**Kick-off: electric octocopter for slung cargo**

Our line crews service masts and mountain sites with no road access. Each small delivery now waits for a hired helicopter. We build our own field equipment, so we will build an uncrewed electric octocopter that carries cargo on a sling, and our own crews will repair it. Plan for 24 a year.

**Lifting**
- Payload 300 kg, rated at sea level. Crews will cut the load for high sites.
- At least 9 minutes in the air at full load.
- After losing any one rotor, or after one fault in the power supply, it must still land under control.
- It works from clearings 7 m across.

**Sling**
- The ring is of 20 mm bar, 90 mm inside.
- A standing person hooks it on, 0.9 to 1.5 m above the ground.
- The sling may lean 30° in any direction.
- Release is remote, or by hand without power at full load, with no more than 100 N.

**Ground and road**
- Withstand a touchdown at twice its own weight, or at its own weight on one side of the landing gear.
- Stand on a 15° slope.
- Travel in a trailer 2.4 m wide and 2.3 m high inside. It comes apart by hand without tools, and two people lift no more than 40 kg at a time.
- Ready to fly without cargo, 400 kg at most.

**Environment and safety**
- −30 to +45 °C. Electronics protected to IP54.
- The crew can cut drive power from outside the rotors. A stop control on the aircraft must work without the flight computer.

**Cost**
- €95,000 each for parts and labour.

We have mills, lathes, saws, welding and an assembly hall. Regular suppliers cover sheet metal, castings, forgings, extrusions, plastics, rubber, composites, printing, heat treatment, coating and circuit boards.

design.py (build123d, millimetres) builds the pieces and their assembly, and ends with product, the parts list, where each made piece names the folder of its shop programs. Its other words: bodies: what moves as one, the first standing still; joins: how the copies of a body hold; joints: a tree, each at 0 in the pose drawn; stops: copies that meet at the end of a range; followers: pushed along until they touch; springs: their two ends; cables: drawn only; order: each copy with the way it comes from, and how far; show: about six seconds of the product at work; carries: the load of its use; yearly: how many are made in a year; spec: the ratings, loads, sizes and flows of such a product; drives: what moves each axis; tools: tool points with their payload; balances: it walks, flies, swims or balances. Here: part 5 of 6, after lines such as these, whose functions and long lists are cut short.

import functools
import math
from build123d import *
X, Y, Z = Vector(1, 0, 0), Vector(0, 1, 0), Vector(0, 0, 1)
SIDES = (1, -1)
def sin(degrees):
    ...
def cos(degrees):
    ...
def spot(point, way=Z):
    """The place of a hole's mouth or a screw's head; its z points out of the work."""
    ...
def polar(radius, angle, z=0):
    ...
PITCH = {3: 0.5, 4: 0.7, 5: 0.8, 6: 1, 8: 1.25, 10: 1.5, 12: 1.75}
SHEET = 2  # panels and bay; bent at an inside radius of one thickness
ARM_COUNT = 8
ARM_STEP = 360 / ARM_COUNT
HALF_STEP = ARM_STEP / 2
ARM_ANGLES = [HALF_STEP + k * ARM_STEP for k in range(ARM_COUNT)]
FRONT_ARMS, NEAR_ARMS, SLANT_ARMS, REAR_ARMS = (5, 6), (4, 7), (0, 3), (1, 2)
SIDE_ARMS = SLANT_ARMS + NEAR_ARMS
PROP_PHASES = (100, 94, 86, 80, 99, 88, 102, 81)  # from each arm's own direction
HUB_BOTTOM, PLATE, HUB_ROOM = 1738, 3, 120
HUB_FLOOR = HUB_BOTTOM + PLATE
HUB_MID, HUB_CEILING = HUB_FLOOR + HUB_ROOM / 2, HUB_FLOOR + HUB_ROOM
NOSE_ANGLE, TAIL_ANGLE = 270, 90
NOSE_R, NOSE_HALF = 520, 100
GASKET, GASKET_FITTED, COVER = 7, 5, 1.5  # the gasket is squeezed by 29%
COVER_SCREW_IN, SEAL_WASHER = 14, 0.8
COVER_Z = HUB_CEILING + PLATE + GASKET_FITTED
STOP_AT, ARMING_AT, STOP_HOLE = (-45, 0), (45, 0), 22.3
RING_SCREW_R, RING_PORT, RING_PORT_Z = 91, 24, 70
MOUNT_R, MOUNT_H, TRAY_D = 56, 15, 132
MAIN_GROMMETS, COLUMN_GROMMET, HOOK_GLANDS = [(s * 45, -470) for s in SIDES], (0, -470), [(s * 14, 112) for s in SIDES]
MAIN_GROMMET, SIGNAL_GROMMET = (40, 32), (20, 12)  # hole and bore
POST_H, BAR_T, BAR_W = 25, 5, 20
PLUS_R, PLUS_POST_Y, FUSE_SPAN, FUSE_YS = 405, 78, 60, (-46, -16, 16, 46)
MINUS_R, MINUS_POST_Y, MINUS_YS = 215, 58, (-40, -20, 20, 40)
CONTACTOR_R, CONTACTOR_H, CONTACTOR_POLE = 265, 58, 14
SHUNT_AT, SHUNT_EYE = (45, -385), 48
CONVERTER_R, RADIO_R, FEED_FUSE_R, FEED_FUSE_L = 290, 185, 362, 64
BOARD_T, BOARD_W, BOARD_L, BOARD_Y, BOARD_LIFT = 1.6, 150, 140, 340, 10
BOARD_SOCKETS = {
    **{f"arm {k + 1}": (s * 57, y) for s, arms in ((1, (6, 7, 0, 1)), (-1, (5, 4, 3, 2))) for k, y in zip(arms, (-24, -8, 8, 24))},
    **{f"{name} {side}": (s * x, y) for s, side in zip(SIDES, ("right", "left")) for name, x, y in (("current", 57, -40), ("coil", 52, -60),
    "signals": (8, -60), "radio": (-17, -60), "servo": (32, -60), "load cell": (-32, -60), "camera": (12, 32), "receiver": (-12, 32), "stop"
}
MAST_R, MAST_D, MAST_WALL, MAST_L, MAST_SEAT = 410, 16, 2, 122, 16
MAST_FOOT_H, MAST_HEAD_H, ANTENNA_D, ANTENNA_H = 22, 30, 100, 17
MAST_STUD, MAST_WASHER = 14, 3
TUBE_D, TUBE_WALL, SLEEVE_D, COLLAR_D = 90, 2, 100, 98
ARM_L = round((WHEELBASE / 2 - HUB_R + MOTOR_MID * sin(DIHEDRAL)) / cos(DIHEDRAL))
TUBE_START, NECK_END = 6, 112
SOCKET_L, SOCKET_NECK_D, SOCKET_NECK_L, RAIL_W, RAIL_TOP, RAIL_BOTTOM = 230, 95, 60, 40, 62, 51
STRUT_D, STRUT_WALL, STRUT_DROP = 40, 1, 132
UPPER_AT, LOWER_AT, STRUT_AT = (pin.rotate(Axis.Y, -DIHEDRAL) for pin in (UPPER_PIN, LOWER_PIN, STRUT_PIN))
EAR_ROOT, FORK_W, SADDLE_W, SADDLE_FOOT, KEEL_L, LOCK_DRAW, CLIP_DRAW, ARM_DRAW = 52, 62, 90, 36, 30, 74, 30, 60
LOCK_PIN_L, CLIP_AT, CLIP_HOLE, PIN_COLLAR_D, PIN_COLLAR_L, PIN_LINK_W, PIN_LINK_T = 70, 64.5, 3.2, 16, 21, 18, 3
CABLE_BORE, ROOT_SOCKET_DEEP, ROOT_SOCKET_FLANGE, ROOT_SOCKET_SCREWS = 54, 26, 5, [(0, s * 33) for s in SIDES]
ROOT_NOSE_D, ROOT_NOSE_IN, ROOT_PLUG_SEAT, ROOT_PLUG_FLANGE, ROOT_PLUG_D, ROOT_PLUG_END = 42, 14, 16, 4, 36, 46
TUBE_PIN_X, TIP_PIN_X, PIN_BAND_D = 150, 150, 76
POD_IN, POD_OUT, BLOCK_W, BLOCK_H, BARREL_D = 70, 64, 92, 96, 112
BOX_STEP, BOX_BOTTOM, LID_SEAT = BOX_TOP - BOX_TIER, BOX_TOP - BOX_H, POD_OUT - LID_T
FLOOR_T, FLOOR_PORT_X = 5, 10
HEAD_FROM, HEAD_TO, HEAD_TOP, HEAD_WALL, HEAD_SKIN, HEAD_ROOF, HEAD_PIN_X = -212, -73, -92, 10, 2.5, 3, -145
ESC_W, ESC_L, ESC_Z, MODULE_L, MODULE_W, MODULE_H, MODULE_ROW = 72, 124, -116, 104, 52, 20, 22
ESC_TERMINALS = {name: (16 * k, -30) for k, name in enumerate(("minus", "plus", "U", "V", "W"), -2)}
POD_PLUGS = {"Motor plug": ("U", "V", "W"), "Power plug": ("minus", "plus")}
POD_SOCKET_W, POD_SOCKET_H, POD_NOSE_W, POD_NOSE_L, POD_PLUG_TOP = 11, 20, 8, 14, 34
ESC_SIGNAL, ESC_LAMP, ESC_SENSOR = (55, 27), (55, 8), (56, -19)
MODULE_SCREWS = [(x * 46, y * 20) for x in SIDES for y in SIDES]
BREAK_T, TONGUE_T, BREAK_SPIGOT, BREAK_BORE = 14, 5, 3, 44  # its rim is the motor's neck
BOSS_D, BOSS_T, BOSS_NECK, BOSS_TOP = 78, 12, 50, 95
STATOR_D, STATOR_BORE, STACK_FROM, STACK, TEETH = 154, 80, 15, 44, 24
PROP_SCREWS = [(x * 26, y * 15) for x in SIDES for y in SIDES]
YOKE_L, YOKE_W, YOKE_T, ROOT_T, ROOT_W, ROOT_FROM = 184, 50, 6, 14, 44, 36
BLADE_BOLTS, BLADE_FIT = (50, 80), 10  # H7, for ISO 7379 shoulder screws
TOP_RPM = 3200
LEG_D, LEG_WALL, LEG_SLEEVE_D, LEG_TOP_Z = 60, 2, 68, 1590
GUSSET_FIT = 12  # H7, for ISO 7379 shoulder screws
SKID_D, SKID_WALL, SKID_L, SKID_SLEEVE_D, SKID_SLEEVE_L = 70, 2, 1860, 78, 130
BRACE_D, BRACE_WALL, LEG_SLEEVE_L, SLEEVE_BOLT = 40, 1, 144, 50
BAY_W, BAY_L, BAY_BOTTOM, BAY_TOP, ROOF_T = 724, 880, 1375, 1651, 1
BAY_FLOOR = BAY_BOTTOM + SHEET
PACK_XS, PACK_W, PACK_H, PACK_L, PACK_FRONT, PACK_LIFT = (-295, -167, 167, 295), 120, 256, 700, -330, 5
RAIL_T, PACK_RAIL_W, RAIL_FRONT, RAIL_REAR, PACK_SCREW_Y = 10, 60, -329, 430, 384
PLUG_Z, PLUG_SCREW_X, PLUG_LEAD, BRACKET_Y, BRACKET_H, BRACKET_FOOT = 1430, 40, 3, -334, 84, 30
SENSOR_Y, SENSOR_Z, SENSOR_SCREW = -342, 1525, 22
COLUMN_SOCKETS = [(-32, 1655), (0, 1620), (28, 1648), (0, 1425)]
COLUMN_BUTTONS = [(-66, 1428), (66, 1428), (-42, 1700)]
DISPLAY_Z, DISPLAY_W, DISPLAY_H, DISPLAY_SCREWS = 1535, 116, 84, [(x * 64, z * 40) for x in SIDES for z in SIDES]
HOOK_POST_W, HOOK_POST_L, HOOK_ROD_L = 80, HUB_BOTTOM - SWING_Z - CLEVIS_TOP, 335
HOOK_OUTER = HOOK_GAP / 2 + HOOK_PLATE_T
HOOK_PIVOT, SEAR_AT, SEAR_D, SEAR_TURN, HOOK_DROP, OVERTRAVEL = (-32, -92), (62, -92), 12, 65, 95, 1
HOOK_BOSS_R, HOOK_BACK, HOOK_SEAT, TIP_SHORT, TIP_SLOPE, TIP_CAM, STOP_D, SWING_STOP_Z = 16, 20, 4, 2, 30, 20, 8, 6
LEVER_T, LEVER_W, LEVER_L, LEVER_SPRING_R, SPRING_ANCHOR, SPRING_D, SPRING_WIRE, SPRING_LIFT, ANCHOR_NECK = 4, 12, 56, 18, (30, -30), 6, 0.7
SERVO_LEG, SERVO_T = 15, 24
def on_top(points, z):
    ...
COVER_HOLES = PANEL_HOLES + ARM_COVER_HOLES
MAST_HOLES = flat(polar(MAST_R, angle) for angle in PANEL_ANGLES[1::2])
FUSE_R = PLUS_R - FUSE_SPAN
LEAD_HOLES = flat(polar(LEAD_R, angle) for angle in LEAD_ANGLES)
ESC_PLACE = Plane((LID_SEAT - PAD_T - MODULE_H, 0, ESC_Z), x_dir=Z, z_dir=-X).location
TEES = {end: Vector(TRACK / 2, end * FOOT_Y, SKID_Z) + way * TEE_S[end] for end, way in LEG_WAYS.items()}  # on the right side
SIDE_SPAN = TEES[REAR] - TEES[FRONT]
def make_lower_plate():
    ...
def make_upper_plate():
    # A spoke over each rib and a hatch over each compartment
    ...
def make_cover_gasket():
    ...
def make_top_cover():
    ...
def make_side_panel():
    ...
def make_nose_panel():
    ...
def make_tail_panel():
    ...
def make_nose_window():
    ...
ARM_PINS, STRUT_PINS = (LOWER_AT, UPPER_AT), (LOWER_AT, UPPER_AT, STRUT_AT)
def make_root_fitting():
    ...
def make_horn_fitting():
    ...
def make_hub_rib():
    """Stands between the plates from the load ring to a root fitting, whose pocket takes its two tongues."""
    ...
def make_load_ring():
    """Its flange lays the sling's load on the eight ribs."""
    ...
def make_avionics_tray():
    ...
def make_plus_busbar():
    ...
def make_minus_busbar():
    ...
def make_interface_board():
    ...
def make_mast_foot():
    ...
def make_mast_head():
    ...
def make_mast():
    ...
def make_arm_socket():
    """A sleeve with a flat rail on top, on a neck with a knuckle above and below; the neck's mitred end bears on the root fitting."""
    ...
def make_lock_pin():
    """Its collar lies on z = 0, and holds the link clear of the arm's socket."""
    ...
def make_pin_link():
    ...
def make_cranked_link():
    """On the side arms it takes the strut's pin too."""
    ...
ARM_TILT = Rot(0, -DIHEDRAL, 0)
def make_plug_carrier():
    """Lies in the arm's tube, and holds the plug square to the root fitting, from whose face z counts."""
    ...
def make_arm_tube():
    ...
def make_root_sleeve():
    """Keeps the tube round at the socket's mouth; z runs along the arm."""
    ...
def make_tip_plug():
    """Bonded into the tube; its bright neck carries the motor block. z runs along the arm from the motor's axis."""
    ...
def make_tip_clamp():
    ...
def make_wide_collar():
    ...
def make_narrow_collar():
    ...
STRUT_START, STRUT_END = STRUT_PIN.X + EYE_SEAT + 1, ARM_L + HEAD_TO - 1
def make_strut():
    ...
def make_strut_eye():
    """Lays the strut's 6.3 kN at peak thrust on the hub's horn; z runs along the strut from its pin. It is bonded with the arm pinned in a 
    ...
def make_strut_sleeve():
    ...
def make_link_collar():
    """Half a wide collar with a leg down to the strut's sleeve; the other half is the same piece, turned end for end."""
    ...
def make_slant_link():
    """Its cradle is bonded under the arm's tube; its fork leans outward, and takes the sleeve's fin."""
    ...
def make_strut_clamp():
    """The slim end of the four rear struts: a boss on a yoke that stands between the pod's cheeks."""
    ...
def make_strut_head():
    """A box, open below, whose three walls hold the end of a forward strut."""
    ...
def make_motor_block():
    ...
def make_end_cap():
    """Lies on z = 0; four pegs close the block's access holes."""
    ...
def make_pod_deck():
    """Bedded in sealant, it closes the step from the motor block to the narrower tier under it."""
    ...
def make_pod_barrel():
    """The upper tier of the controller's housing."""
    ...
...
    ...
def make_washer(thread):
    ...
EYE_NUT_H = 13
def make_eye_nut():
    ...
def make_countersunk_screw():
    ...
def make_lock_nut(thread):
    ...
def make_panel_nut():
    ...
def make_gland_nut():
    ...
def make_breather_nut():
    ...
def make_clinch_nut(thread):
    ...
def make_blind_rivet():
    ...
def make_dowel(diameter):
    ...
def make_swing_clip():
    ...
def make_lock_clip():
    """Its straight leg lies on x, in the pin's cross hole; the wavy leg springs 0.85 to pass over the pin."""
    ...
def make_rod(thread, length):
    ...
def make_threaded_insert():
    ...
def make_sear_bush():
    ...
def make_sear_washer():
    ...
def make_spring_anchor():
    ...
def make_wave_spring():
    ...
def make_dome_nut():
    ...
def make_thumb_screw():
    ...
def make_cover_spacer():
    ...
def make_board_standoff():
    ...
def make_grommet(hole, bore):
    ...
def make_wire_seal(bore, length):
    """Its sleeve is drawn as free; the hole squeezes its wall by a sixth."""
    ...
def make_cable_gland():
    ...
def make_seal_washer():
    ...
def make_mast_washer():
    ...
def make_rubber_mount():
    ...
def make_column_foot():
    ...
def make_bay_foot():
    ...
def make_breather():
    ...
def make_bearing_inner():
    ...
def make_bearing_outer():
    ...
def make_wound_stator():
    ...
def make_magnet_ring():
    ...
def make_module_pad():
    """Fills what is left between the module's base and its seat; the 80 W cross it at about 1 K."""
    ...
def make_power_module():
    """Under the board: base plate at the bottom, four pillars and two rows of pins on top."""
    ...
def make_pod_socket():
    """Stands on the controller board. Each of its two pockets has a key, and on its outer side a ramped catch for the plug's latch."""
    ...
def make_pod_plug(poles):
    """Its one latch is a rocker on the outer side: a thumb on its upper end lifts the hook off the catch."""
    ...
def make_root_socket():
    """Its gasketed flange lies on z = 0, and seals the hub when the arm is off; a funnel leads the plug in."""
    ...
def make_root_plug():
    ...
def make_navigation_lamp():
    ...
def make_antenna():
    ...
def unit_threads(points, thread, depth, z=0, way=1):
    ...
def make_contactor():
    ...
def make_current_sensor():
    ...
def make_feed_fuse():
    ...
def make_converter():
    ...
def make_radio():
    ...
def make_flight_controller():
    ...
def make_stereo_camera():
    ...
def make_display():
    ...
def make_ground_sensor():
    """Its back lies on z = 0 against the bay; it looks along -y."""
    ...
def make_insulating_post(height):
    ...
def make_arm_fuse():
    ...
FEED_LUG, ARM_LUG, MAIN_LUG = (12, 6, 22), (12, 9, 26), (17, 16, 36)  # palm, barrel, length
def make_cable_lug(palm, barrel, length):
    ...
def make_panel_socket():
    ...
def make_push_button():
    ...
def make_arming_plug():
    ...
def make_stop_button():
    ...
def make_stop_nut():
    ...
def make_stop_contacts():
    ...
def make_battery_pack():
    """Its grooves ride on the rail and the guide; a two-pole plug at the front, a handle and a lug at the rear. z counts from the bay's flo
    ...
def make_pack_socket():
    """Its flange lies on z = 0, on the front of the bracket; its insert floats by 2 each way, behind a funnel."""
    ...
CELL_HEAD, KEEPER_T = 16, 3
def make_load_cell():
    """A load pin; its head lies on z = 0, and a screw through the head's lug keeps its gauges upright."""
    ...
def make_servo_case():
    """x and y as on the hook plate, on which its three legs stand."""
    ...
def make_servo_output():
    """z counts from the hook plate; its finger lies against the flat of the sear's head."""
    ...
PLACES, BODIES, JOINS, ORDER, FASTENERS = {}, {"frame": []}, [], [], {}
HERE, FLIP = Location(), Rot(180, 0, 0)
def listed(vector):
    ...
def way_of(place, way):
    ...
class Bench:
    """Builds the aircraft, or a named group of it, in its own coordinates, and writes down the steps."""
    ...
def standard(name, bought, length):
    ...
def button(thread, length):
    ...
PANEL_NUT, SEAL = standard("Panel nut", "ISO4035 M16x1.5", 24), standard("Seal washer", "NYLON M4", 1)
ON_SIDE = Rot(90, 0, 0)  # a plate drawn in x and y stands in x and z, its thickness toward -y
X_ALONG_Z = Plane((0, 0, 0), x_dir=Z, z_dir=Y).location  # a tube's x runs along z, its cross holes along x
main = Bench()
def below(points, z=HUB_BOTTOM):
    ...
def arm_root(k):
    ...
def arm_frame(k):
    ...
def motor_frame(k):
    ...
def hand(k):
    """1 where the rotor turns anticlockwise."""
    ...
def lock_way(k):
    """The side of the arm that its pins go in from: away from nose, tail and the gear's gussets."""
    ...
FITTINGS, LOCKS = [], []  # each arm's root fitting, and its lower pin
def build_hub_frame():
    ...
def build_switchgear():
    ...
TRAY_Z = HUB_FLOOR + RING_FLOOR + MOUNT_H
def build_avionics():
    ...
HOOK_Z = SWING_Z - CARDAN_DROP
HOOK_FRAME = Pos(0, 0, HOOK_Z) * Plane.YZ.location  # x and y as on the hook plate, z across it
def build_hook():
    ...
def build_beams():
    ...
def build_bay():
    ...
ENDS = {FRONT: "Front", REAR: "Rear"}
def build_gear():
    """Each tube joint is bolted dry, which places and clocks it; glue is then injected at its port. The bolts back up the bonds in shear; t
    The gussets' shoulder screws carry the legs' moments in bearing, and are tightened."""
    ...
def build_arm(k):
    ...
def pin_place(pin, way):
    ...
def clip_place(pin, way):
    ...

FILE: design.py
def pin_arm(k):
    """On the rear arms the gear's beam is in the way of a third linked pin, so the strut has its own, from the tail's side."""
    root, way = main.moved(arm_root(k)), lock_way(k)
    lock, (link, pins) = Bench(f"lock {k + 1}", root.at, f"lock {k + 1}"), ("Cranked link", STRUT_PINS) if k in SIDE_ARMS else ("Pin link", ARM_PINS)
    lock.put(link, ARM_TILT * Pos(way * (FORK_W / 2 + PIN_COLLAR_L + PIN_LINK_T / 2) + Y * PIN_LINK_T / 2) * ON_SIDE)
    names = [lock.copy("Lock pin", pin_place(pin, way)) for pin in pins]
    lock.step(names, way * -10)
    LOCKS.append(names[0])
    lock.drive(button(6, 12), [spot(pin + way * (FORK_W / 2 + PIN_COLLAR_L + PIN_LINK_T), way) for pin in pins])
    root.take(lock, way * LOCK_DRAW, X * 120, way * 40, Z * 300)
    root.put("Lock clip", clip_place(LOWER_AT, way), X * CLIP_DRAW, body=f"clip {k + 1}")
    if k in REAR_ARMS:
        root.put("Lock pin", pin_place(STRUT_AT, -way), -way * LOCK_DRAW, body=f"strut lock {k + 1}")
        root.put("Lock clip", clip_place(STRUT_AT, -way), X * CLIP_DRAW, body=f"strut clip {k + 1}")


MAST_TOP = MAST_FOOT_H + MAST_L - 2 * MAST_SEAT


def build_cover():
    main.put("Cover gasket", Pos(0, 0, COVER_Z - (GASKET + GASKET_FITTED) / 2), Z * 45)
    main.drive("Cover spacer", on_top(COVER_HOLES, HUB_CEILING + PLATE), 10)
    cover = Bench("cover", Pos(0, 0, COVER_Z))
    sheet = cover.put("Top cover")
    cover.drive("Breather", [Pos(0, 0, COVER)], 15)
    cover.drive(standard("Breather nut", "ISO4035 M12x1.5", 10), [FLIP])
    for x, y in MAST_HOLES:
        mast = cover.moved(Pos(x, y, COVER))
        foot = mast.put("Mast foot", HERE, Z * 20, glue=sheet)  # bedded in polyurethane sealant
        mast.put("Mast washer", Pos(0, 0, -COVER - MAST_WASHER), Z * -20)
        mast.drive(PANEL_NUT, [Pos(0, 0, -COVER - MAST_WASHER) * FLIP])
        mast.drive("Coax seal", below([(0, 0)], -MAST_STUD), 26, press=foot)
        stem = mast.put("Mast", Pos(0, 0, MAST_FOOT_H - MAST_SEAT) * X_ALONG_Z, Z * 20, glue=foot)
        mast.put("Mast head", Pos(0, 0, MAST_TOP), Z * 20, glue=stem)
        mast.put("Antenna", Pos(0, 0, MAST_TOP + MAST_HEAD_H), Z * 20)
    main.take(cover, Z * 55)
    main.drive(SEAL, on_top(COVER_HOLES, COVER_Z + COVER))
    main.drive(button(4, 16), on_top(COVER_HOLES, COVER_Z + COVER + SEAL_WASHER))


def build_propeller(k):
    """The shoulder screws set each blade's lead within 0.15 degrees. The whole rotor is then run on its pod with a vibration pickup, and trimmed to grade G6.3, 80 g mm,
    by M4 screws and washers in the bell's twelve holes; these differ from rotor to rotor and are not drawn"""
    seat = motor_frame(k) * Rot(0, 0, PROP_PHASES[k]) * Pos(0, 0, BOSS_TOP)
    prop, top = Bench(f"propeller {k + 1}", seat, f"rotor {k + 1}"), 2 * YOKE_T + ROOT_T
    prop.put("Propeller yoke")
    prop.drive("Anticlockwise blade" if hand(k) > 0 else "Clockwise blade", [Pos(0, 0, YOKE_T + ROOT_T / 2) * Rot(0, 0, turn) for turn in (0, 180)], 20)
    prop.put("Yoke plate", Pos(0, 0, YOKE_T + ROOT_T), Z * 20)
    prop.fit(BLADE_FIT, on_top(YOKE_BOLTS, top))
    prop.tighten(BLADE_FIT, on_top(YOKE_BOLTS, top), top)
    on_motor = main.moved(seat, prop.body)
    on_motor.take(prop, Z * 25)
    on_motor.drive(button(8, 40), on_top(PROP_SCREWS, top))


def load_packs():
    for x in PACK_XS:
        main.put("Battery pack", Pos(x, 0, BAY_FLOOR), Y * 820)
    main.drive("Thumb screw", on_top([(x, PACK_SCREW_Y) for x in PACK_XS], BAY_FLOOR + RAIL_T + 4), 24)
    door = main.moved(Pos(0, BAY_L / 2, BAY_BOTTOM))
    door.put("Bay door", HERE, Y * 12, Z * -300)
    door.drive("Thumb screw", in_bay(DOOR_SCREWS, Y, SHEET), 24)


build_hub_frame()
build_switchgear()
build_avionics()
build_hook()
build_beams()
build_bay()
build_gear()
for number in range(ARM_COUNT):
    build_arm(number)
build_cover()
for number in range(ARM_COUNT):
    build_propeller(number)
load_packs()



# Looms wear braided sleeving, and are tied where they pass a rib or a wall; sleeving and ties are not drawn
CABLES = []
RED, DARK, ORANGE, PALE = "red rubber", "black rubber", "orange rubber", "grey rubber"
MAINS, JUMPER, ARM_LEAD, PHASE_LEAD, BUS, COAX, WIRE = 13, 10, 7, 6, 5, 4, 3  # over the sheath
NO_MIRROR, TIE_R = (1, 1), 132


def cable(diameter, finish, corners):
    """corners: (body, point) or (body, point, radius). Straight between them, and bent at 3.2 diameters unless a radius is given."""
    points = [corner[1] for corner in corners]
    through = [(corners[0][0], points[0], (points[1] - points[0]).normalized())]
    for n in range(1, len(points) - 1):
        come, go = (points[n] - points[n - 1]).normalized(), (points[n + 1] - points[n]).normalized()
        reach = (corners[n][2:] or [3.2 * diameter])[0] * math.tan(math.radians(come.get_angle(go) / 2))
        through += [(corners[n - 1][0], points[n] - come * reach, come), (corners[n][0], points[n] + go * reach, go)]
    through.append((corners[-1][0], points[-1], (points[-1] - points[-2]).normalized()))
    kept = [b for a, b in zip([None] + through, through) if not a or (b[1] - a[1]).length > 1]
    CABLES.append({"d": diameter, "finish": finish, "through": [[body, listed(point), listed(way)] for body, point, way in kept]})


def along(body, place, *points):
    return [(body, (place * Pos(*point[:3])).position, *point[3:]) for point in points]


def in_hub(mirror_signs, *points):
    """Heights count from the hub's floor; the routes of the right rear quarter are mirrored into the others."""
    sx, sy = mirror_signs
    return [("frame", Vector(sx * x, sy * y, HUB_FLOOR + z)) for x, y, z in points]


def on_frame(side, *points):
    return [("frame", Vector(side * x, y, z)) for x, y, z in points]


def beside(angle, radius, offset, z):
    return tuple(Vector(radius, offset, z).rotate(Axis.Z, angle))


def from_board(socket, z):
    x, y = BOARD_SOCKETS[socket]
    return [(x, BOARD_Y + y, BOARD_LIFT + BOARD_T), (x, BOARD_Y + y, z)]


def round_the_ring(last_angle, radius, z):
    """From the tail, down the right side, through the ribs' inner windows."""
    return [tuple(polar(radius / cos(HALF_STEP), angle, z)) for angle in range(TAIL_ANGLE, round(last_angle) - 1, -45)]


LANE = 11


def to_root_socket(k, lane):
    return along("frame", arm_root(k), (-ROOT_SOCKET_DEEP, 0, LANE * lane))


def down_the_arm(k, lane, drop_x, across, socket, height):
    """From the root plug through the tube and the tip plug to a place on the controller board. lane: -1, 0 or 1. It comes down at y = across and crosses the box, which gives it slack for the lid."""
    body, (x, y), z = f"arm {k + 1}", socket, LANE * lane
    pod = along(body, arm_frame(k) * Pos(ARM_L, 0, 0), (drop_x, 0, z), (drop_x, across, ESC_Z + x), (drop_x, y, ESC_Z + x), (ESC_PLACE.position.X - height, y, ESC_Z + x))
    return along(body, arm_root(k), (ROOT_PLUG_END, 0, z)) + along(body, arm_frame(k), (SOCKET_L, 0, z)) + pod


def wire_arm(k):
    sx, sy = (round(math.copysign(1, f(ARM_ANGLES[k]))) for f in (cos, sin))
    near, angle = k in SIDE_ARMS, HALF_STEP if k in SIDE_ARMS else HALF_STEP + ARM_STEP
    plus_z, minus_z = (POST_H + BAR_T + lift + ARM_LUG[1] / 2 for lift in (2, 0))
    plus_y, minus_y = (FUSE_YS[3], MINUS_YS[2]) if near else (FUSE_YS[2], MINUS_YS[3])
    plus, minus = [(FUSE_R - ARM_LUG[2], plus_y, plus_z)], [(MINUS_R + ARM_LUG[2], minus_y, minus_z)]
    if near:
        plus += [(296, plus_y, plus_z), (296, 90, 30), beside(angle, 365, -14, 38), beside(angle, 420, 0, 49)]
        minus += [(274, minus_y, minus_z), (274, 84, 22), beside(angle, 340, -14, 50), beside(angle, 415, 0, 60)]
    else:
        plus += [(286, plus_y, plus_z), (286, 80, 52), beside(HALF_STEP, 298, 0, 52), beside(ARM_STEP, 385, -20, 49), beside(angle, 385, 0, 49)]
        minus += [(264, minus_y, minus_z), (264, 80, 40), beside(HALF_STEP, 284, 0, 44), beside(ARM_STEP, 340, 0, 60), beside(angle, 372, 0, 60)]
    for corners, lane, finish, drop_x, pole in ((plus, -1, RED, -38, "plus"), (minus, 0, DARK, -46, "minus")):
        cable(ARM_LEAD, finish, in_hub((sx, sy), *corners) + to_root_socket(k, lane))
        cable(ARM_LEAD, finish, down_the_arm(k, lane, drop_x, 24, ESC_TERMINALS[pole], POD_PLUG_TOP))
    right = (ARM_ANGLES[k] if sx > 0 else 180 - ARM_ANGLES[k]) % 360  # the arm's angle as seen on the right side
    right -= 360 * (right > 180)
    z = 99 - 6 * round((TAIL_ANGLE - HALF_STEP - right) / ARM_STEP)
    ring = round_the_ring(right + HALF_STEP, 160, z) if right < ARM_STEP else []
    route = [*ring, beside(right, 250, 22, z)] if ring else []
    corners = in_hub(NO_MIRROR, *from_board(f"arm {k + 1}", z)) + in_hub((sx, 1), *route, beside(right, 365, 16, 82), beside(right, 420, 0, 71))
    cable(BUS, PALE, corners + to_root_socket(k, 1))
    cable(BUS, PALE, down_the_arm(k, 1, -8, -14, ESC_SIGNAL, BOARD_T))
    pod, board_x, stub_z = arm_frame(k) * Pos(ARM_L, 0, 0), ESC_PLACE.position.X - BOARD_T, BLOCK_H / 2 + BREAK_T + STACK_FROM - 6
    for stub, phase, drop_x in zip(LEAD_HOLES, "WVU", (-16, -23, -30)):
        x, y = ESC_TERMINALS[phase]
        cable(PHASE_LEAD, DARK, along(f"arm {k + 1}", pod, (*stub, stub_z), (*stub, 20), (drop_x, y, -30), (drop_x, y, ESC_Z + x), (ESC_PLACE.position.X - POD_PLUG_TOP, y, ESC_Z + x)))
    (x, y), stub = ESC_SENSOR, LEAD_HOLES[-1]
    cable(WIRE, PALE, along(f"arm {k + 1}", pod, (*stub, stub_z), (*stub, 0), (2, 10, -25), (2, y, ESC_Z + x), (board_x, y, ESC_Z + x)))
    if k in SIDE_ARMS:
        x, y = ESC_LAMP
        cable(WIRE, PALE, along(f"arm {k + 1}", pod, (board_x, y, ESC_Z + x), (-8, y, ESC_Z + x), (-8, 0, BOX_BOTTOM + 42), (FLOOR_PORT_X, 0, BOX_BOTTOM + 20), (FLOOR_PORT_X, 0, BOX_BOTTOM - FLOOR_T)))
    if k in SLANT_ARMS:  # bonding strap from the tip clamp to the pod
        cable(8, DARK, along(f"arm {k + 1}", pod, (-TIP_PIN_X - 26, 6, 0.5 - COLLAR_D / 2), (-TIP_PIN_X - 26, 10, HEAD_TOP - 4, 42), (-POD_IN, 10, HEAD_TOP - 4)))


def wire_power(side):
    """Packs, current sensor, contactor, busbars and converter of one side."""
    inner, outer = PACK_XS[2:]
    y, (hole_x, hole_y), rear = BRACKET_Y - 31, MAIN_GROMMETS[0], (side, 1)
    for finish, dz in ((ORANGE, 10), (DARK, -10)):
        cable(JUMPER, finish, on_frame(side, (outer - 32, y, PLUG_Z + dz), (inner + 32, y, PLUG_Z + dz)))

    def rising(dx, z, dy):
        return on_frame(side, (inner + dx, y, PLUG_Z + 20), (inner + dx, y, z), (hole_x, y, z), (hole_x, hole_y + dy, z))

    pole_z, pole_end, bar_z = CONTACTOR_H + MAIN_LUG[1] / 2, CONTACTOR_POLE + MAIN_LUG[2], POST_H + BAR_T + MAIN_LUG[1] / 2
    contactor = -ARM_STEP
    cable(MAINS, ORANGE, rising(12, 1572, 7) + in_hub(rear, (hole_x, hole_y + 7, SHUNT_EYE), (hole_x, hole_x - CONTACTOR_R / cos(45), SHUNT_EYE),
                                                     beside(contactor, CONTACTOR_R, -pole_end - 35, pole_z), beside(contactor, CONTACTOR_R, -pole_end, pole_z)))
    cable(MAINS, ORANGE, in_hub(rear, beside(contactor, CONTACTOR_R, pole_end, pole_z), (CONTACTOR_R / cos(45) - PLUS_POST_Y, -PLUS_POST_Y, pole_z),
                                (PLUS_R - MAIN_LUG[2] - 12, -PLUS_POST_Y, bar_z), (PLUS_R - MAIN_LUG[2], -PLUS_POST_Y, bar_z)))
    post = Vector(MINUS_R, -MINUS_POST_Y, bar_z)
    cable(MAINS, DARK, rising(-12, 1546, -7) + in_hub(rear, (hole_x, hole_y - 7, 84), (hole_x, -320, 84), (hole_x, -165, bar_z + 2), tuple(post + polar(80, 200)), tuple(post + polar(MAIN_LUG[2], 200))))
    feed_z, top = POST_H + BAR_T + FEED_LUG[1] / 2, 36

    def down_to_converter(x, y):
        return [beside(ARM_STEP, CONVERTER_R + x, y, z) for z in (72, top)]

    post = Vector(MINUS_R, MINUS_POST_Y, feed_z)
    cable(BUS, DARK, in_hub(rear, tuple(post + polar(FEED_LUG[2], 60)), tuple(post + polar(52, 60)), *down_to_converter(-45, -32)))
    tap_z, holder = CONTACTOR_H + 2 + FEED_LUG[1] / 2, FEED_FUSE_R - FEED_FUSE_L / 2
    to_fuse = ((CONTACTOR_R + FEED_LUG[2], -CONTACTOR_POLE, tap_z), (holder - 18, -CONTACTOR_POLE, tap_z), (holder - 18, -7, 16), (holder, -7, 16))
    cable(BUS, RED, in_hub(rear, *(beside(contactor, *point) for point in to_fuse)))
    from_fuse = [beside(contactor, *point) for point in ((holder, 7, 16), (holder - 18, 7, 16), (holder - 18, 7, 92))]
    cable(BUS, RED, in_hub(rear, *from_fuse, beside(-HALF_STEP, 285, 0, 92), (300, 0, 92), beside(HALF_STEP, 302, 0, 72), *down_to_converter(-20, -32)))
    name = "right" if side > 0 else "left"
    cable(BUS, PALE, in_hub(NO_MIRROR, *from_board(f"converter {name}", 52)) + in_hub(rear, beside(HALF_STEP + ARM_STEP, 295, 0, 58), *down_to_converter(0, 32)))
    cable(WIRE, PALE, in_hub(NO_MIRROR, *from_board(f"coil {name}", 54)) + in_hub(rear, *round_the_ring(contactor, 146, 54), beside(contactor, CONTACTOR_R - 55, 0, 30), beside(contactor, CONTACTOR_R - 28, 0, 30)))
    cable(WIRE, PALE, in_hub(NO_MIRROR, *from_board(f"current {name}", 61)) + in_hub(rear, *round_the_ring(contactor, 140, 61), (22, -160, 61), (28, SHUNT_AT[1] + 35, 14), (28, SHUNT_AT[1] + 9, 14)))
    for sy in SIDES:  # radio to the rear antennas, satellite receiver to the front ones; a zigzag lets the cover lift to unplug them
        cable(COAX, DARK, in_hub((side, sy), (18, RADIO_R + 49, 13), (18, RADIO_R + 64, 13), (18, RADIO_R + 64, 100), beside(HALF_STEP + ARM_STEP, 272, 0, 97),
                                 beside(ARM_STEP, 300, -50, 97), beside(ARM_STEP, 395, 70, 97), beside(ARM_STEP, MAST_R, 0, 97),
                                 beside(ARM_STEP, MAST_R, 0, COVER_Z + COVER + MAST_TOP + MAST_HEAD_H + 13.5 - HUB_FLOOR)))
    display_back = -NOSE_R + SHEET + 14
    cable(WIRE, PALE, on_frame(side, (outer - 32, y + 12, PLUG_Z), (inner + 32, y + 12, PLUG_Z)))
    cable(WIRE, PALE, on_frame(side, (inner - 32, y, PLUG_Z + 10), (8, y, PLUG_Z + 10), (8, y, DISPLAY_Z - 8), (8, display_back, DISPLAY_Z - 8)))
    button_x, button_z = COLUMN_BUTTONS[1]  # each lower button of the column wakes the two packs of its side
    wake = [(-NOSE_R + 26, button_z), (-NOSE_R + 58, button_z), (-NOSE_R + 58, DISPLAY_Z - 12), (y - 7, DISPLAY_Z - 12), (y - 7, PLUG_Z - 6)]
    cable(WIRE, PALE, on_frame(side, *((button_x, *point) for point in wake), (inner - 32, *wake[-1])))
    lane_y, lane_z = BRACKET_Y - 45, PLUG_Z + 40
    sensor = on_frame(side, (BAY_W / 2, SENSOR_Y, SENSOR_Z), (outer + 35, SENSOR_Y, SENSOR_Z), (inner + 100, lane_y - 5, lane_z), (22, lane_y, lane_z))
    if side > 0:
        cable(BUS, PALE, sensor + on_frame(side, (22, lane_y, DISPLAY_Z - 18), (22, display_back, DISPLAY_Z - 18)))
    else:  # the landing camera's Ethernet
        up_the_column = on_frame(side, (22, lane_y, DISPLAY_Z + 70), (3, COLUMN_GROMMET[1], DISPLAY_Z + 70))
        cable(BUS, PALE, sensor + up_the_column + to_radio(3, COLUMN_GROMMET[1], 88, 20))


def to_radio(x, y, z, behind):
    """Ethernet, from a place on the left of the nose, round the load ring to the radio."""
    return in_hub((-1, 1), (x, y, z), *round_the_ring(-90, 128, z)[:0:-1], (22, RADIO_R - behind, z), (22, RADIO_R - behind, 24))


def wire_ties():
    """They join the two pairs of busbars, so that either contactor feeds all eight rotors."""
    bar_z, high, low = POST_H + BAR_T + MAIN_LUG[1] / 2, 71, 56
    plus = [(PLUS_R - MAIN_LUG[2], PLUS_POST_Y, bar_z), (PLUS_R - MAIN_LUG[2] - 20, PLUS_POST_Y, bar_z), (295, 62, high), (TIE_R, 0, high)]
    minus = [(MINUS_R - MAIN_LUG[2], 0, bar_z), (TIE_R, 0, bar_z)]
    for finish, half, z in ((ORANGE, plus, low), (DARK, minus, bar_z)):
        half = half + [tuple(polar(TIE_R, -ARM_STEP, z))]
        cable(MAINS, finish, in_hub(NO_MIRROR, *half, (0, -TIE_R, z)) + in_hub((-1, 1), *half[::-1]))

def wire_avionics():
    socket_z, nose_hole, (gland_x, gland_y) = TRAY_Z + SHEET + 12 - HUB_FLOOR, COLUMN_GROMMET[1], HOOK_GLANDS[0]
    cable(BUS, PALE, in_hub(NO_MIRROR, *from_board("signals", RING_PORT_Z), (4, 33, RING_PORT_Z), (10, 33, socket_z)))
    for side, name in zip(SIDES, ("right", "left")):  # the autopilot's two feeds enter the load ring by different ports
        feed = [beside(HALF_STEP + ARM_STEP, 190, 0, RING_PORT_Z), *(tuple(polar(r, ARM_STEP, RING_PORT_Z)) for r in (130, 55)), (26, -33, RING_PORT_Z), (10, -33, RING_PORT_Z - 8), (10, -33, socket_z)]
        cable(WIRE, RED, in_hub(NO_MIRROR, *from_board(f"autopilot {name}", RING_PORT_Z)) + in_hub((side, 1), *feed))
    inner_lane = round_the_ring(-90, 116, 88)[1:-1]
    cable(BUS, PALE, in_hub(NO_MIRROR, *from_board("receiver", 80)) + in_hub((-1, 1), (16, 200, 80), *inner_lane, (10, 25 - RADIO_R, 76), (10, 25 - RADIO_R, 24)))
    cable(BUS, PALE, in_hub(NO_MIRROR, *from_board("camera", 80), (16, 200, 80), *inner_lane, (12, -RADIO_R, 76), (12, -NOSE_R + 70, HUB_ROOM / 2), (12, -NOSE_R + SHEET + 24, HUB_ROOM / 2)))
    cable(BUS, PALE, in_hub(NO_MIRROR, *from_board("radio", 48), (-10, RADIO_R + 20, 48), (-10, RADIO_R + 20, 24)))
    cable(BUS, PALE, in_hub(NO_MIRROR, (-12, -NOSE_R + SHEET + 24, HUB_ROOM / 2), (-12, -NOSE_R + 52, HUB_ROOM / 2)) + to_radio(12, -NOSE_R + 110, 97, 0))
    for socket, (x, _), depth in (("stop", STOP_AT, 47), ("arming", ARMING_AT, 17)):
        cable(WIRE, PALE, in_hub(NO_MIRROR, *from_board(socket, HUB_ROOM / 2), (x, NOSE_R - 75, HUB_ROOM / 2), (x, NOSE_R - depth, HUB_ROOM / 2)))
    trunk = in_hub(NO_MIRROR, *from_board("column", 88), *round_the_ring(-90, 128, 88), (3, nose_hole, 88))
    cable(BUS, PALE, trunk + on_frame(1, (3, nose_hole, DISPLAY_Z + 30), (3, -NOSE_R + SHEET + 14, DISPLAY_Z + 30)))
    for x, z in COLUMN_SOCKETS + COLUMN_BUTTONS[2:]:
        way = 1 if z > DISPLAY_Z else -1
        cable(WIRE, PALE, on_frame(1, (x, 14 - NOSE_R, z - way * 8), (x, 14 - NOSE_R, DISPLAY_Z + way * 47)))
    y, z = SEAR_AT  # both loops are long enough for the hook's whole swing
    to_cell = [(-66, gland_y, -40), (-66, 0, -40), (-66, 0, 0), (-HOOK_OUTER - CELL_HEAD, 0, 0)]
    to_servo = [(78, gland_y + 14, z - 18), (78, y, z - 18), (78, y, z + 20), (HOOK_OUTER + SERVO_LEG + SERVO_T, y, z + 20)]
    for socket, side, loop in (("load cell", -1, to_cell), ("servo", 1, to_servo)):
        down_the_post = along("frame", Pos(0, 0, HOOK_Z), (side * gland_x, gland_y, 170), (*loop[0][:2], 70))
        cable(BUS, PALE, in_hub(NO_MIRROR, *from_board(socket, 40), (side * gland_x, gland_y, 40)) + down_the_post + along("hook", Pos(0, 0, HOOK_Z), *loop))


for number in range(ARM_COUNT):
    wire_arm(number)
for sign in SIDES:
    wire_power(sign)
wire_ties()
wire_avionics()


def copies(piece, shape):
    return [place * shape for place in PLACES[piece]]


if __name__ == "__main__":
    assembly = Compound(children=[
        *copies("Lower plate", make_lower_plate()),  # Lower plate
        *copies("Main grommet", make_grommet(*MAIN_GROMMET)),  # Main grommet
        *copies("Signal grommet", make_grommet(*SIGNAL_GROMMET)),  # Signal grommet
        *copies("Cable gland", make_cable_gland()),  # Cable gland
        *copies("Gland nut", make_gland_nut()),  # Gland nut
        *copies("Root fitting", make_root_fitting()),  # Root fitting
        *copies("Horn fitting", make_horn_fitting()),  # Horn fitting
        *copies("Root socket", make_root_socket()),  # Root socket
        *copies("Hub rib", make_hub_rib()),  # Hub rib
        *copies("Load ring", make_load_ring()),  # Load ring
        *copies("Hook rod", make_rod(8, HOOK_ROD_L)),  # Hook rod
        *copies("Hook post", make_hook_post()),  # Hook post
        *copies("Hook clevis", make_hook_clevis()),  # Hook clevis
        *copies("Bar post", make_insulating_post(POST_H)),  # Bar post
        *copies("Fuse post", make_insulating_post(POST_H + BAR_T)),  # Fuse post
        *copies("Plus busbar", make_plus_busbar()),  # Plus busbar
        *copies("Arm fuse", make_arm_fuse()),  # Arm fuse
        *copies("Minus busbar", make_minus_busbar()),  # Minus busbar
        *copies("Arm lug", make_cable_lug(*ARM_LUG)),  # Arm lug
        *copies("Main lug", make_cable_lug(*MAIN_LUG)),  # Main lug
        *copies("Feed lug", make_cable_lug(*FEED_LUG)),  # Feed lug
        *copies("Contactor", make_contactor()),  # Contactor
        *copies("Current sensor", make_current_sensor()),  # Current sensor
        *copies("Feed fuse", make_feed_fuse()),  # Feed fuse
        *copies("Converter", make_converter()),  # Converter
        *copies("Satellite receiver", make_radio()),  # Satellite receiver
        *copies("Radio", make_radio()),  # Radio
        *copies("Rubber mount", make_rubber_mount()),  # Rubber mount
        *copies("Avionics tray", make_avionics_tray()),  # Avionics tray
        *copies("Flight controller", make_flight_controller()),  # Flight controller
        *copies("Board standoff", make_board_standoff()),  # Board standoff
        *copies("Interface board", make_interface_board()),  # Interface board
        *copies("Side panel", make_side_panel()),  # Side panel
        *copies("Tail panel", make_tail_panel()),  # Tail panel
        *copies("Stop button", make_stop_button()),  # Stop button
        *copies("Stop nut", make_stop_nut()),  # Stop nut
        *copies("Stop contacts", make_stop_contacts()),  # Stop contacts
        *copies("Panel socket", make_panel_socket()),  # Panel socket
        *copies("Panel nut", make_panel_nut()),  # Panel nut
        *copies("Arming plug", make_arming_plug()),  # Arming plug
        *copies("Nose panel", make_nose_panel()),  # Nose panel
        *copies("Stereo camera", make_stereo_camera()),  # Stereo camera
        *copies("Nose window", make_nose_window()),  # Nose window
        *copies("Upper plate", make_upper_plate()),  # Upper plate
        *copies("Hook plate", make_hook_plate()),  # Hook plate
        *copies("Load beam", make_load_beam()),  # Load beam
        *copies("Hook spacer", make_hook_spacer()),  # Hook spacer
        *copies("Sear bush", make_sear_bush()),  # Sear bush
        *copies("Load cell", make_load_cell()),  # Load cell
        *copies("Sear", make_sear()),  # Sear
        *copies("Release lever", make_release_lever()),  # Release lever
        *copies("Sear washer", make_sear_washer()),  # Sear washer
        *copies("Spring anchor", make_spring_anchor()),  # Spring anchor
        *copies("Sear spring", make_sear_spring()),  # Sear spring
        *copies("Cardan block", make_cardan_block()),  # Cardan block
        *copies("Servo case", make_servo_case()),  # Servo case
        *copies("Servo output", make_servo_output()),  # Servo output
        *copies("Swing pin", make_swing_pin()),  # Swing pin
        *copies("Swing clip", make_swing_clip()),  # Swing clip
        *copies("Gear beam", make_gear_beam()),  # Gear beam
        *copies("Saddle tube", make_saddle_tube()),  # Saddle tube
        *copies("Right beam saddle", make_right_beam_saddle()),  # Right beam saddle
        *copies("Left beam saddle", make_left_beam_saddle()),  # Left beam saddle
        *copies("Crush tube", make_crush_tube()),  # Crush tube
        *copies("Leg gusset", make_leg_gusset()),  # Leg gusset
        *copies("Bay shell", make_bay_shell()),  # Bay shell
        *copies("Lip doubler", make_lip_doubler()),  # Lip doubler
        *copies("Floor bearer", make_floor_bearer()),  # Floor bearer
        *copies("Door bracket", make_door_bracket()),  # Door bracket
        *copies("Bay cleat", make_bay_cleat()),  # Bay cleat
        *copies("Bay foot", make_bay_foot()),  # Bay foot
        *copies("Pack rail", make_pack_rail()),  # Pack rail
        *copies("Tunnel wall", make_tunnel_wall()),  # Tunnel wall
        *copies("Socket bracket", make_socket_bracket()),  # Socket bracket
        *copies("Pack socket", make_pack_socket()),  # Pack socket
        *copies("Range finder", make_ground_sensor()),  # Range finder
        *copies("Landing camera", make_ground_sensor()),  # Landing camera
        *copies("Blind rivet", make_blind_rivet()),  # Blind rivet
        *copies("Bay front", make_bay_front()),  # Bay front
        *copies("Bay rib", make_bay_rib()),  # Bay rib
        *copies("Column", make_column()),  # Column
        *copies("Column rail", make_column_rail()),  # Column rail
        *copies("Display", make_display()),  # Display
        *copies("Push button", make_push_button()),  # Push button
        *copies("Column foot", make_column_foot()),  # Column foot
        *copies("Bay roof", make_bay_roof()),  # Bay roof
        *copies("Pack guide", make_pack_guide()),  # Pack guide
        *copies("Skid", make_skid()),  # Skid
        *copies("Skid sleeve", make_skid_sleeve()),  # Skid sleeve
        *copies("Skid cap", make_skid_cap()),  # Skid cap
        *copies("Front leg", make_front_leg()),  # Front leg
        *copies("Rear leg", make_rear_leg()),  # Rear leg
        *copies("Leg sleeve", make_leg_sleeve()),  # Leg sleeve
        *copies("Eye nut", make_eye_nut()),  # Eye nut
        *copies("Leg foot", make_leg_foot()),  # Leg foot
        *copies("Leg head", make_leg_head()),  # Leg head
        *copies("Side brace", make_side_brace()),  # Side brace
        *copies("Cross branch", make_cross_branch()),  # Cross branch
        *copies("Front branch", make_front_branch()),  # Front branch
        *copies("Rear branch", make_rear_branch()),  # Rear branch
        *copies("Front cross tube", make_front_cross_tube()),  # Front cross tube
        *copies("Rear cross tube", make_rear_cross_tube()),  # Rear cross tube
        *copies("Arm tube", make_arm_tube()),  # Arm tube
        *copies("Root sleeve", make_root_sleeve()),  # Root sleeve
        *copies("Arm socket", make_arm_socket()),  # Arm socket
        *copies("Plug carrier", make_plug_carrier()),  # Plug carrier
        *copies("Threaded insert", make_threaded_insert()),  # Threaded insert
        *copies("Root plug", make_root_plug()),  # Root plug
        *copies("Tip clamp", make_tip_clamp()),  # Tip clamp
        *copies("Tip plug", make_tip_plug()),  # Tip plug
        *copies("Motor block", make_motor_block()),  # Motor block
        *copies("Thermal break", make_thermal_break()),  # Thermal break
        *copies("Phase seal", make_wire_seal(PHASE_LEAD, TONGUE_T)),  # Phase seal
        *copies("Sensor seal", make_wire_seal(WIRE, TONGUE_T)),  # Sensor seal
        *copies("Rotor bell", make_rotor_bell()),  # Rotor bell
        *copies("Motor shaft", make_motor_shaft()),  # Motor shaft
        *copies("Magnet ring", make_magnet_ring()),  # Magnet ring
        *copies("Stator carrier", make_stator_carrier()),  # Stator carrier
        *copies("Bearing liner", make_bearing_liner()),  # Bearing liner
        *copies("Bearing outer ring", make_bearing_outer()),  # Bearing outer ring
        *copies("Bearing inner ring", make_bearing_inner()),  # Bearing inner ring
        *copies("Bearing spacer", make_bearing_spacer()),  # Bearing spacer
        *copies("Wave spring", make_wave_spring()),  # Wave spring
        *copies("Wound stator", make_wound_stator()),  # Wound stator
        *copies("Thrust washer", make_thrust_washer()),  # Thrust washer
        *copies("End cap", make_end_cap()),  # End cap
        *copies("Countersunk screw M6x25", make_countersunk_screw()),  # Countersunk screw M6x25
        *copies("Power module", make_power_module()),  # Power module
        *copies("Controller board", make_controller_board()),  # Controller board
        *copies("Pod socket", make_pod_socket()),  # Pod socket
        *copies("Motor plug", make_pod_plug(POD_PLUGS["Motor plug"])),  # Motor plug
        *copies("Power plug", make_pod_plug(POD_PLUGS["Power plug"])),  # Power plug
        *copies("Pod deck", make_pod_deck()),  # Pod deck
        *copies("Pod barrel", make_pod_barrel()),  # Pod barrel
        *copies("Pod box", make_pod_box()),  # Pod box
        *copies("Pod lid", make_pod_lid()),  # Pod lid
        *copies("Module pad", make_module_pad()),  # Module pad
        *copies("Pod cheek", make_pod_cheek()),  # Pod cheek
        *copies("Outer plate", make_outer_plate()),  # Outer plate
        *copies("Flared plate", make_flared_plate()),  # Flared plate
        *copies("Pod floor", make_pod_floor()),  # Pod floor
        *copies("Tie rod", make_rod(5, TIE_L)),  # Tie rod
        *copies("Dome nut", make_dome_nut()),  # Dome nut
        *copies("Navigation lamp", make_navigation_lamp()),  # Navigation lamp
        *copies("Wide collar", make_wide_collar()),  # Wide collar
        *copies("Narrow collar", make_narrow_collar()),  # Narrow collar
        *copies("Strut", make_strut()),  # Strut
        *copies("Strut sleeve", make_strut_sleeve()),  # Strut sleeve
        *copies("Strut eye", make_strut_eye()),  # Strut eye
        *copies("Strut head", make_strut_head()),  # Strut head
        *copies("Strut clamp", make_strut_clamp()),  # Strut clamp
        *copies("Slant link", make_slant_link()),  # Slant link
        *copies("Link collar", make_link_collar()),  # Link collar
        *copies("Pin link", make_pin_link()),  # Pin link
        *copies("Cranked link", make_cranked_link()),  # Cranked link
        *copies("Lock pin", make_lock_pin()),  # Lock pin
        *copies("Lock clip", make_lock_clip()),  # Lock clip
        *copies("Breather", make_breather()),  # Breather
        *copies("Cheek spacer", make_cheek_spacer()),  # Cheek spacer
        *copies("Cover gasket", make_cover_gasket()),  # Cover gasket
        *copies("Cover spacer", make_cover_spacer()),  # Cover spacer
        *copies("Top cover", make_top_cover()),  # Top cover
        *copies("Breather nut", make_breather_nut()),  # Breather nut
        *copies("Mast foot", make_mast_foot()),  # Mast foot
        *copies("Mast washer", make_mast_washer()),  # Mast washer
        *copies("Coax seal", make_wire_seal(COAX, MAST_STUD + MAST_FOOT_H - MAST_SEAT + 2)),  # Coax seal
        *copies("Mast", make_mast()),  # Mast
        *copies("Mast head", make_mast_head()),  # Mast head
        *copies("Antenna", make_antenna()),  # Antenna
        *copies("Seal washer", make_seal_washer()),  # Seal washer
        *copies("Propeller yoke", make_propeller_yoke()),  # Propeller yoke
        *copies("Anticlockwise blade", make_anticlockwise_blade()),  # Anticlockwise blade
        *copies("Yoke plate", make_yoke_plate()),  # Yoke plate
        *copies("Clockwise blade", make_clockwise_blade()),  # Clockwise blade
        *copies("Battery pack", make_battery_pack()),  # Battery pack
        *copies("Thumb screw", make_thumb_screw()),  # Thumb screw
        *copies("Bay door", make_bay_door()),  # Bay door
        *copies("Button screw M3x6", make_button_screw(3, 6)),  # Button screw M3x6
        *copies("Button screw M3x8", make_button_screw(3, 8)),  # Button screw M3x8
        *copies("Button screw M3x10", make_button_screw(3, 10)),  # Button screw M3x10
        *copies("Button screw M4x4", make_button_screw(4, 4)),  # Button screw M4x4
        *copies("Button screw M4x6", make_button_screw(4, 6)),  # Button screw M4x6
        *copies("Button screw M4x8", make_button_screw(4, 8)),  # Button screw M4x8
        *copies("Button screw M4x10", make_button_screw(4, 10)),  # Button screw M4x10
        *copies("Button screw M4x12", make_button_screw(4, 12)),  # Button screw M4x12
        *copies("Button screw M4x14", make_button_screw(4, 14)),  # Button screw M4x14
        *copies("Button screw M4x16", make_button_screw(4, 16)),  # Button screw M4x16
        *copies("Button screw M5x8", make_button_screw(5, 8)),  # Button screw M5x8
        *copies("Button screw M5x10", make_button_screw(5, 10)),  # Button screw M5x10
        *copies("Button screw M5x12", make_button_screw(5, 12)),  # Button screw M5x12
        *copies("Button screw M5x16", make_button_screw(5, 16)),  # Button screw M5x16
        *copies("Button screw M5x25", make_button_screw(5, 25)),  # Button screw M5x25
        *copies("Button screw M5x55", make_button_screw(5, 55)),  # Button screw M5x55
        *copies("Button screw M6x8", make_button_screw(6, 8)),  # Button screw M6x8
        *copies("Button screw M6x12", make_button_screw(6, 12)),  # Button screw M6x12
        *copies("Button screw M6x14", make_button_screw(6, 14)),  # Button screw M6x14
        *copies("Button screw M6x16", make_button_screw(6, 16)),  # Button screw M6x16
        *copies("Button screw M6x50", make_button_screw(6, 50)),  # Button screw M6x50
        *copies("Button screw M6x60", make_button_screw(6, 60)),  # Button screw M6x60
        *copies("Button screw M8x16", make_button_screw(8, 16)),  # Button screw M8x16
        *copies("Button screw M8x40", make_button_screw(8, 40)),  # Button screw M8x40
        *copies("Button screw M8x55", make_button_screw(8, 55)),  # Button screw M8x55
        *copies("Button screw M8x65", make_button_screw(8, 65)),  # Button screw M8x65
        *copies("Button screw M8x80", make_button_screw(8, 80)),  # Button screw M8x80
        *copies("Button screw M8x90", make_button_screw(8, 90)),  # Button screw M8x90
        *copies("Shoulder screw 10x25", make_shoulder_screw(BLADE_FIT)),  # Shoulder screw 10x25
        *copies("Shoulder screw 12x50", make_shoulder_screw(GUSSET_FIT)),  # Shoulder screw 12x50
        *copies("Washer M8", make_washer(8)),  # Washer M8
        *copies("Washer M10", make_washer(10)),  # Washer M10
        *copies("Cap screw M4x8", make_cap_screw(4, 8)),  # Cap screw M4x8
        *copies("Cap screw M4x16", make_cap_screw(4, 16)),  # Cap screw M4x16
        *copies("Cap screw M4x25", make_cap_screw(4, 25)),  # Cap screw M4x25
        *copies("Cap screw M5x12", make_cap_screw(5, 12)),  # Cap screw M5x12
        *copies("Cap screw M5x14", make_cap_screw(5, 14)),  # Cap screw M5x14
        *copies("Cap screw M6x25", make_cap_screw(6, 25)),  # Cap screw M6x25
        *copies("Motor screw", make_cap_screw(8, 35)),  # Motor screw
        *copies("Cap screw M8x45", make_cap_screw(8, 45)),  # Cap screw M8x45
        *copies("Clinch nut M4", make_clinch_nut(4)),  # Clinch nut M4
        *copies("Clinch nut M5", make_clinch_nut(5)),  # Clinch nut M5
        *copies("Clinch nut M6", make_clinch_nut(6)),  # Clinch nut M6
        *copies("Dowel 8x40", make_dowel(8)),  # Dowel 8x40
        *copies("Dowel 12x40", make_dowel(12)),  # Dowel 12x40
        *copies("Lock nut M5", make_lock_nut(5)),  # Lock nut M5
        *copies("Lock nut M6", make_lock_nut(6)),  # Lock nut M6
        *copies("Lock nut M8", make_lock_nut(8)),  # Lock nut M8
        *copies("Lock nut M10", make_lock_nut(10)),  # Lock nut M10
    ])

BLACK, CARBON, GREY, CASE = "#1c1c1e anodised", "#252528 plastic", "#3a3a3e anodised", "black paint"
ALLOY, STRONG, BENT = "aluminium 6061-T6", "aluminium 7075-T6", "aluminium 5052-H32"


def made(name, material, finish=BLACK, **more):
    return {name: {"folder": name.lower().replace(" ", "_"), "material": material, "finish": finish, **more}}


def several(names, material, finish=BLACK):
    return {name: entry for one in names.split(", ") for name, entry in made(one, material, finish).items()}


def unit(bought, grams, finish="black plastic", material="PA6", **more):
    return {"bought": bought, "grams": grams, "finish": finish, "material": material, **more}


def carbon_tube(diameter, wall, length):
    grams = round(math.pi * (diameter - wall) * wall * length * 1.55 / 1000)
    return unit(f"roll-wrapped carbon-epoxy tube {diameter} x {wall}, twill, outside ground to -0.1, bore +0.05, cut to {length:.0f} and drilled", grams, CARBON, "carbon-epoxy")


def thread(male, d, pitch, start, end):
    return {"male": male, "d": d, "pitch": pitch, "from": [0, 0, start], "to": [0, 0, end]}


def shoulder_screw(diameter, grams):
    length, d, tail, _, neck_length, *_ = SHOULDER_SCREWS[diameter]
    entry = unit(f"shoulder screw {diameter} x {length}, M{d}, ISO 7379, 12.9, zinc flake", grams, "zinc steel", "alloy steel 12.9", threads=[thread(True, d, PITCH[d], -length - neck_length, -length - tail)])
    return {f"Shoulder screw {diameter}x{length}": entry}


MOTOR = "frameless outrunner motor 154 x 44, 24 ventilated slots, 28 poles, class H with PT1000 sensor, 355 V, 60 N m, 90 N m peak, 15 kW, 26 kW peak"
SERVO = "geared servo actuator 24 V 15 W, 6 N m, finger coupling, IP67"
STOP = "sealed emergency stop switch 22 mm, latching mushroom, 2 NC, 24 V 6 A, IP67"
FASTENER_FINISHES = {"Cable gland": "black plastic", "Seal washer": "black plastic", "Threaded insert": "brass", "Motor screw": "stainless steel"}
ARMS = range(1, ARM_COUNT + 1)


def joint(name, kind, on, moves, place, at, axis, **more):
    return {"name": name, "type": kind, "on": on, "moves": moves, "at": listed((place * Pos(at)).position), "axis": listed(way_of(place, axis)), **more}


def arm_joints(n):
    """The cotter comes out, then the pins, then the arm."""
    root, way, slides, after = arm_root(n - 1), lock_way(n - 1), [], {}
    for kind, pin, side in [("", LOWER_AT, way)] + [("strut ", STRUT_AT, -way)] * (n - 1 in REAR_ARMS):
        clip, lock = f"{kind}clip {n}", f"{kind}lock {n}"
        slides += [joint(clip, "slide", "frame", clip, root, clip_place(pin, side).position, X, range=[0, CLIP_DRAW], comes_out=True),
                   joint(lock, "slide", "frame", lock, root, pin, side, range=[0, LOCK_DRAW], after={clip: CLIP_DRAW}, comes_out=True)]
        after |= {clip: CLIP_DRAW, lock: LOCK_DRAW}
    return slides + [joint(f"arm {n}", "slide", "frame", f"arm {n}", root, Vector(), X, range=[0, ARM_DRAW], after=after, comes_out=True, holds_by=[LOCKS[n - 1], f"Arm socket-{n}"])]


def rotors(turn):
    """Neighbours turn against each other."""
    return {f"rotor {n}": turn * hand(n - 1) for n in ARMS}


SLING_AT = listed((HOOK_FRAME * Pos(0, HOOK_PIVOT[1] + HOOK_SEAT + 4, 0)).position)

product = {
    "name": "Heavy-lift transport octocopter, 300 kg",
    "yearly": 24,
    "pieces": {
        **several("Lower plate, Upper plate, Root fitting, Horn fitting, Hub rib, Load ring, Arm socket, Motor block, Propeller yoke, Yoke plate, Leg gusset, Hook clevis, Hook plate, "
                  "Right beam saddle, Left beam saddle", STRONG),
        **several("Tip clamp, Wide collar, Narrow collar, Link collar, Strut eye, Strut sleeve, Slant link, Strut head, Strut clamp, Pod barrel, Pod box, Pod lid, Pod floor, Pod cheek, "
                  "Cheek spacer, Stator carrier, Rotor bell, Mast, Mast head, Gear beam, Leg head, Leg foot, Skid sleeve, Leg sleeve, Cross branch, Front branch, Rear branch, Column rail, "
                  "Root sleeve, Pin link, Cranked link, Hook post, Hook spacer, Lip doubler", ALLOY),  # anodising also parts the sleeves from the carbon
        **several("Tip plug, Crush tube, Saddle tube, Bearing spacer", ALLOY, "aluminium"),
        **several("Side panel, Nose panel, Tail panel, Avionics tray, Bay shell, Tunnel wall, Bay roof, Bay front, Bay door, Door bracket, Socket bracket, Column, "
                  "Pod deck, Outer plate, Flared plate", BENT),
        **made("Mast foot", ALLOY, threads=[thread(True, 16, 1.5, -3, -14)]),
        **made("Top cover", STRONG, GREY),
        **several("Bay rib, Floor bearer, Bay cleat", "aluminium 6063-T6"),
        **several("Lock pin, Swing pin", "stainless steel 420", "stainless steel"),
        **several("Thrust washer, Release lever, Sear spring", "stainless steel 304", "stainless steel"),
        **several("Motor shaft, Bearing liner, Cardan block, Load beam, Sear", "alloy steel 42CrMo4", "zinc steel"),
        **several("Plus busbar, Minus busbar", "copper", "tin"),
        **made("Skid cap", "rubber EPDM", "black rubber"),
        **made("Cover gasket", "foam", "black rubber"),
        **several("Interface board, Controller board", "FR4", "green plastic"),
        **made("Nose window", "PC", "#08080a plastic"),  # smoked; the camera sees through it
        **several("End cap, Plug carrier", "PA12", "#242426 plastic"),
        **several("Pack rail, Pack guide", "acetal (POM)", "black plastic"),
        **made("Thermal break", "phenolic laminate", "#2a2018 plastic"),
        # Screws are of class 10.9, zinc-flake coated, and the motors' of stainless A4-80; each that has no lock nut is set in medium thread locker.
        **{name: {"bought": bought, "finish": FASTENER_FINISHES.get(name, "zinc steel")} for name, (bought, _) in FASTENERS.items()},
        **shoulder_screw(BLADE_FIT, 30),
        **shoulder_screw(GUSSET_FIT, 67),
        "Eye nut": unit("stainless eye nut M8, eye 13, with locking patch", 22, "stainless steel", "stainless steel 316", threads=[thread(False, 8, PITCH[8], 0, EYE_NUT_H)]),

        "Mast washer": unit("large or penny washer ISO7093 M16, 50 x 3, zinc steel", 41, "zinc steel", "mild steel S235"),
        "Sear washer": unit("large or penny washer ISO7093 M5, 15 x 1.2, zinc steel", 1.5, "zinc steel", "mild steel S235"),
        "Arm tube": carbon_tube(TUBE_D, TUBE_WALL, ARM_L - NECK_END - TUBE_START),
        "Strut": carbon_tube(STRUT_D, STRUT_WALL, STRUT_END - STRUT_START),
        **{f"{name} leg": carbon_tube(LEG_D, LEG_WALL, LEG_TO - LEG_FROM) for name in ENDS.values()},
        "Skid": carbon_tube(SKID_D, SKID_WALL, SKID_L),
        **{f"{name} cross tube": carbon_tube(BRACE_D, BRACE_WALL, 2 * brace_reach(TEES[end].X)) for end, name in ENDS.items()},
        "Side brace": carbon_tube(BRACE_D, BRACE_WALL, 2 * brace_reach(SIDE_SPAN.length / 2)),
        **{f"{way} blade": unit(f"carbon-epoxy propeller blade, 59 inch, {way.lower()}, root with two {BLADE_FIT} H7 steel bushes, in balanced pairs, {TOP_RPM} rpm", 420, "#2e2e31 plastic", "carbon-epoxy") for way in ("Anticlockwise", "Clockwise")},
        "Bearing outer ring": {"bought": "BEARING 6005"},
        "Bearing inner ring": {"bought": "BEARING 6005"},
        "Wave spring": unit("crest-to-crest wave spring 25.4 x 30, free height 6, 300 N at 4", 5, "stainless steel", "stainless spring steel 301"),
        "Sear bush": unit("flanged composite bush 12 x 14 x 9, flange 20", 4, "tin", "steel, bronze and PTFE"),
        "Spring anchor": unit("grooved anchor for a tension spring, M4 x 4 stud", 1.5, "stainless steel", "stainless steel 303", threads=[thread(True, 4, 0.7, 0, -LEVER_T)]),
        "Swing clip": {"bought": "DIN6799 12"},
        "Bay foot": unit("rubber foot 18 x 17, screw hole M4, 40 kg", 4, "black rubber", "rubber"),
        "Blind rivet": unit("closed-end blind rivet 4 x 9.5, aluminium, grip 3 to 5", 0.7, "aluminium", "aluminium", set=True),
        "Lock clip": unit("spring cotter 2.5 x 42 for a 12 mm pin, stainless", 4, "stainless steel", "stainless spring steel 301", flexible=True),
        "Thumb screw": unit("knurled thumb screw M6 x 20, low, head 24 x 5, with locking patch", 21, "stainless steel", "stainless steel 303", threads=[thread(True, 6, 1, 0, -20)]),
        "Cover spacer": unit("aluminium round spacer M4 x 5, plain, outside 8", 0.5, "aluminium", "aluminium"),
        "Board standoff": unit("brass board pillar M3 x 10, tapped through", 1.6, "brass", "brass", threads=[thread(False, 3, 0.5, 0, BOARD_LIFT)]),
        "Main grommet": unit("rubber grommet for a 40 mm hole, 40 x 32, 3 mm panel", 7, "black rubber", "rubber", flexible=True),
        "Signal grommet": unit("rubber grommet for a 20 mm hole, 20 x 12, 3 mm panel", 2, "black rubber", "rubber", flexible=True),
        "Root socket": unit("blind-mate panel socket, two 600 V 120 A poles and six signal pins, floating insert, finger-safe and IP67 when open", 110),
        "Root plug": unit("blind-mate panel plug, two 600 V 120 A poles and six signal pins, finger-safe", 90),
        "Pod socket": unit("board socket, five poles 600 V 120 A, keyed, for latching plugs", 35, material="PA6-GF30"),
        **{name: unit(f"cable plug with thumb latch, {len(poles)} poles 600 V 120 A, keyed, crimp contacts", 8 * len(poles), "orange plastic") for name, poles in POD_PLUGS.items()},
        **{name: unit(f"silicone wire seal for an 8 mm hole and a {lead} mm lead", 0.4, "black rubber", "silicone") for name, lead in (("Phase seal", PHASE_LEAD), ("Sensor seal", WIRE), ("Coax seal", COAX))},
        "Rubber mount": unit("silicone gel mount 15 x 15 M4, 0.35 N/mm, stud 10 mm and tapped hole", 6, "grey rubber", "silicone", threads=[thread(True, 4, 0.7, 0, -10), thread(False, 4, 0.7, MOUNT_H, MOUNT_H - 5)]),
        "Column foot": unit("rubber foot 25 x 20, screw hole M5, 14 kg", 9, "black rubber", "rubber"),
        "Breather": unit("membrane breather plug M12 x 1.5, IP67", 4, threads=[thread(True, 12, 1.5, 0, -10)]),
        "Wound stator": unit(MOTOR, 3500, "copper", "electrical steel and copper"),
        "Magnet ring": unit(MOTOR, 860, "nickel", "steel and neodymium"),
        "Power module": unit("three-phase silicon-carbide power module 650 V 150 A with isolated gate drivers and current sensors", 260,
                             threads=unit_threads(MODULE_SCREWS, 3, 7, 0, -1) + unit_threads(MODULE_SCREWS, 4, 10, -MODULE_H)),
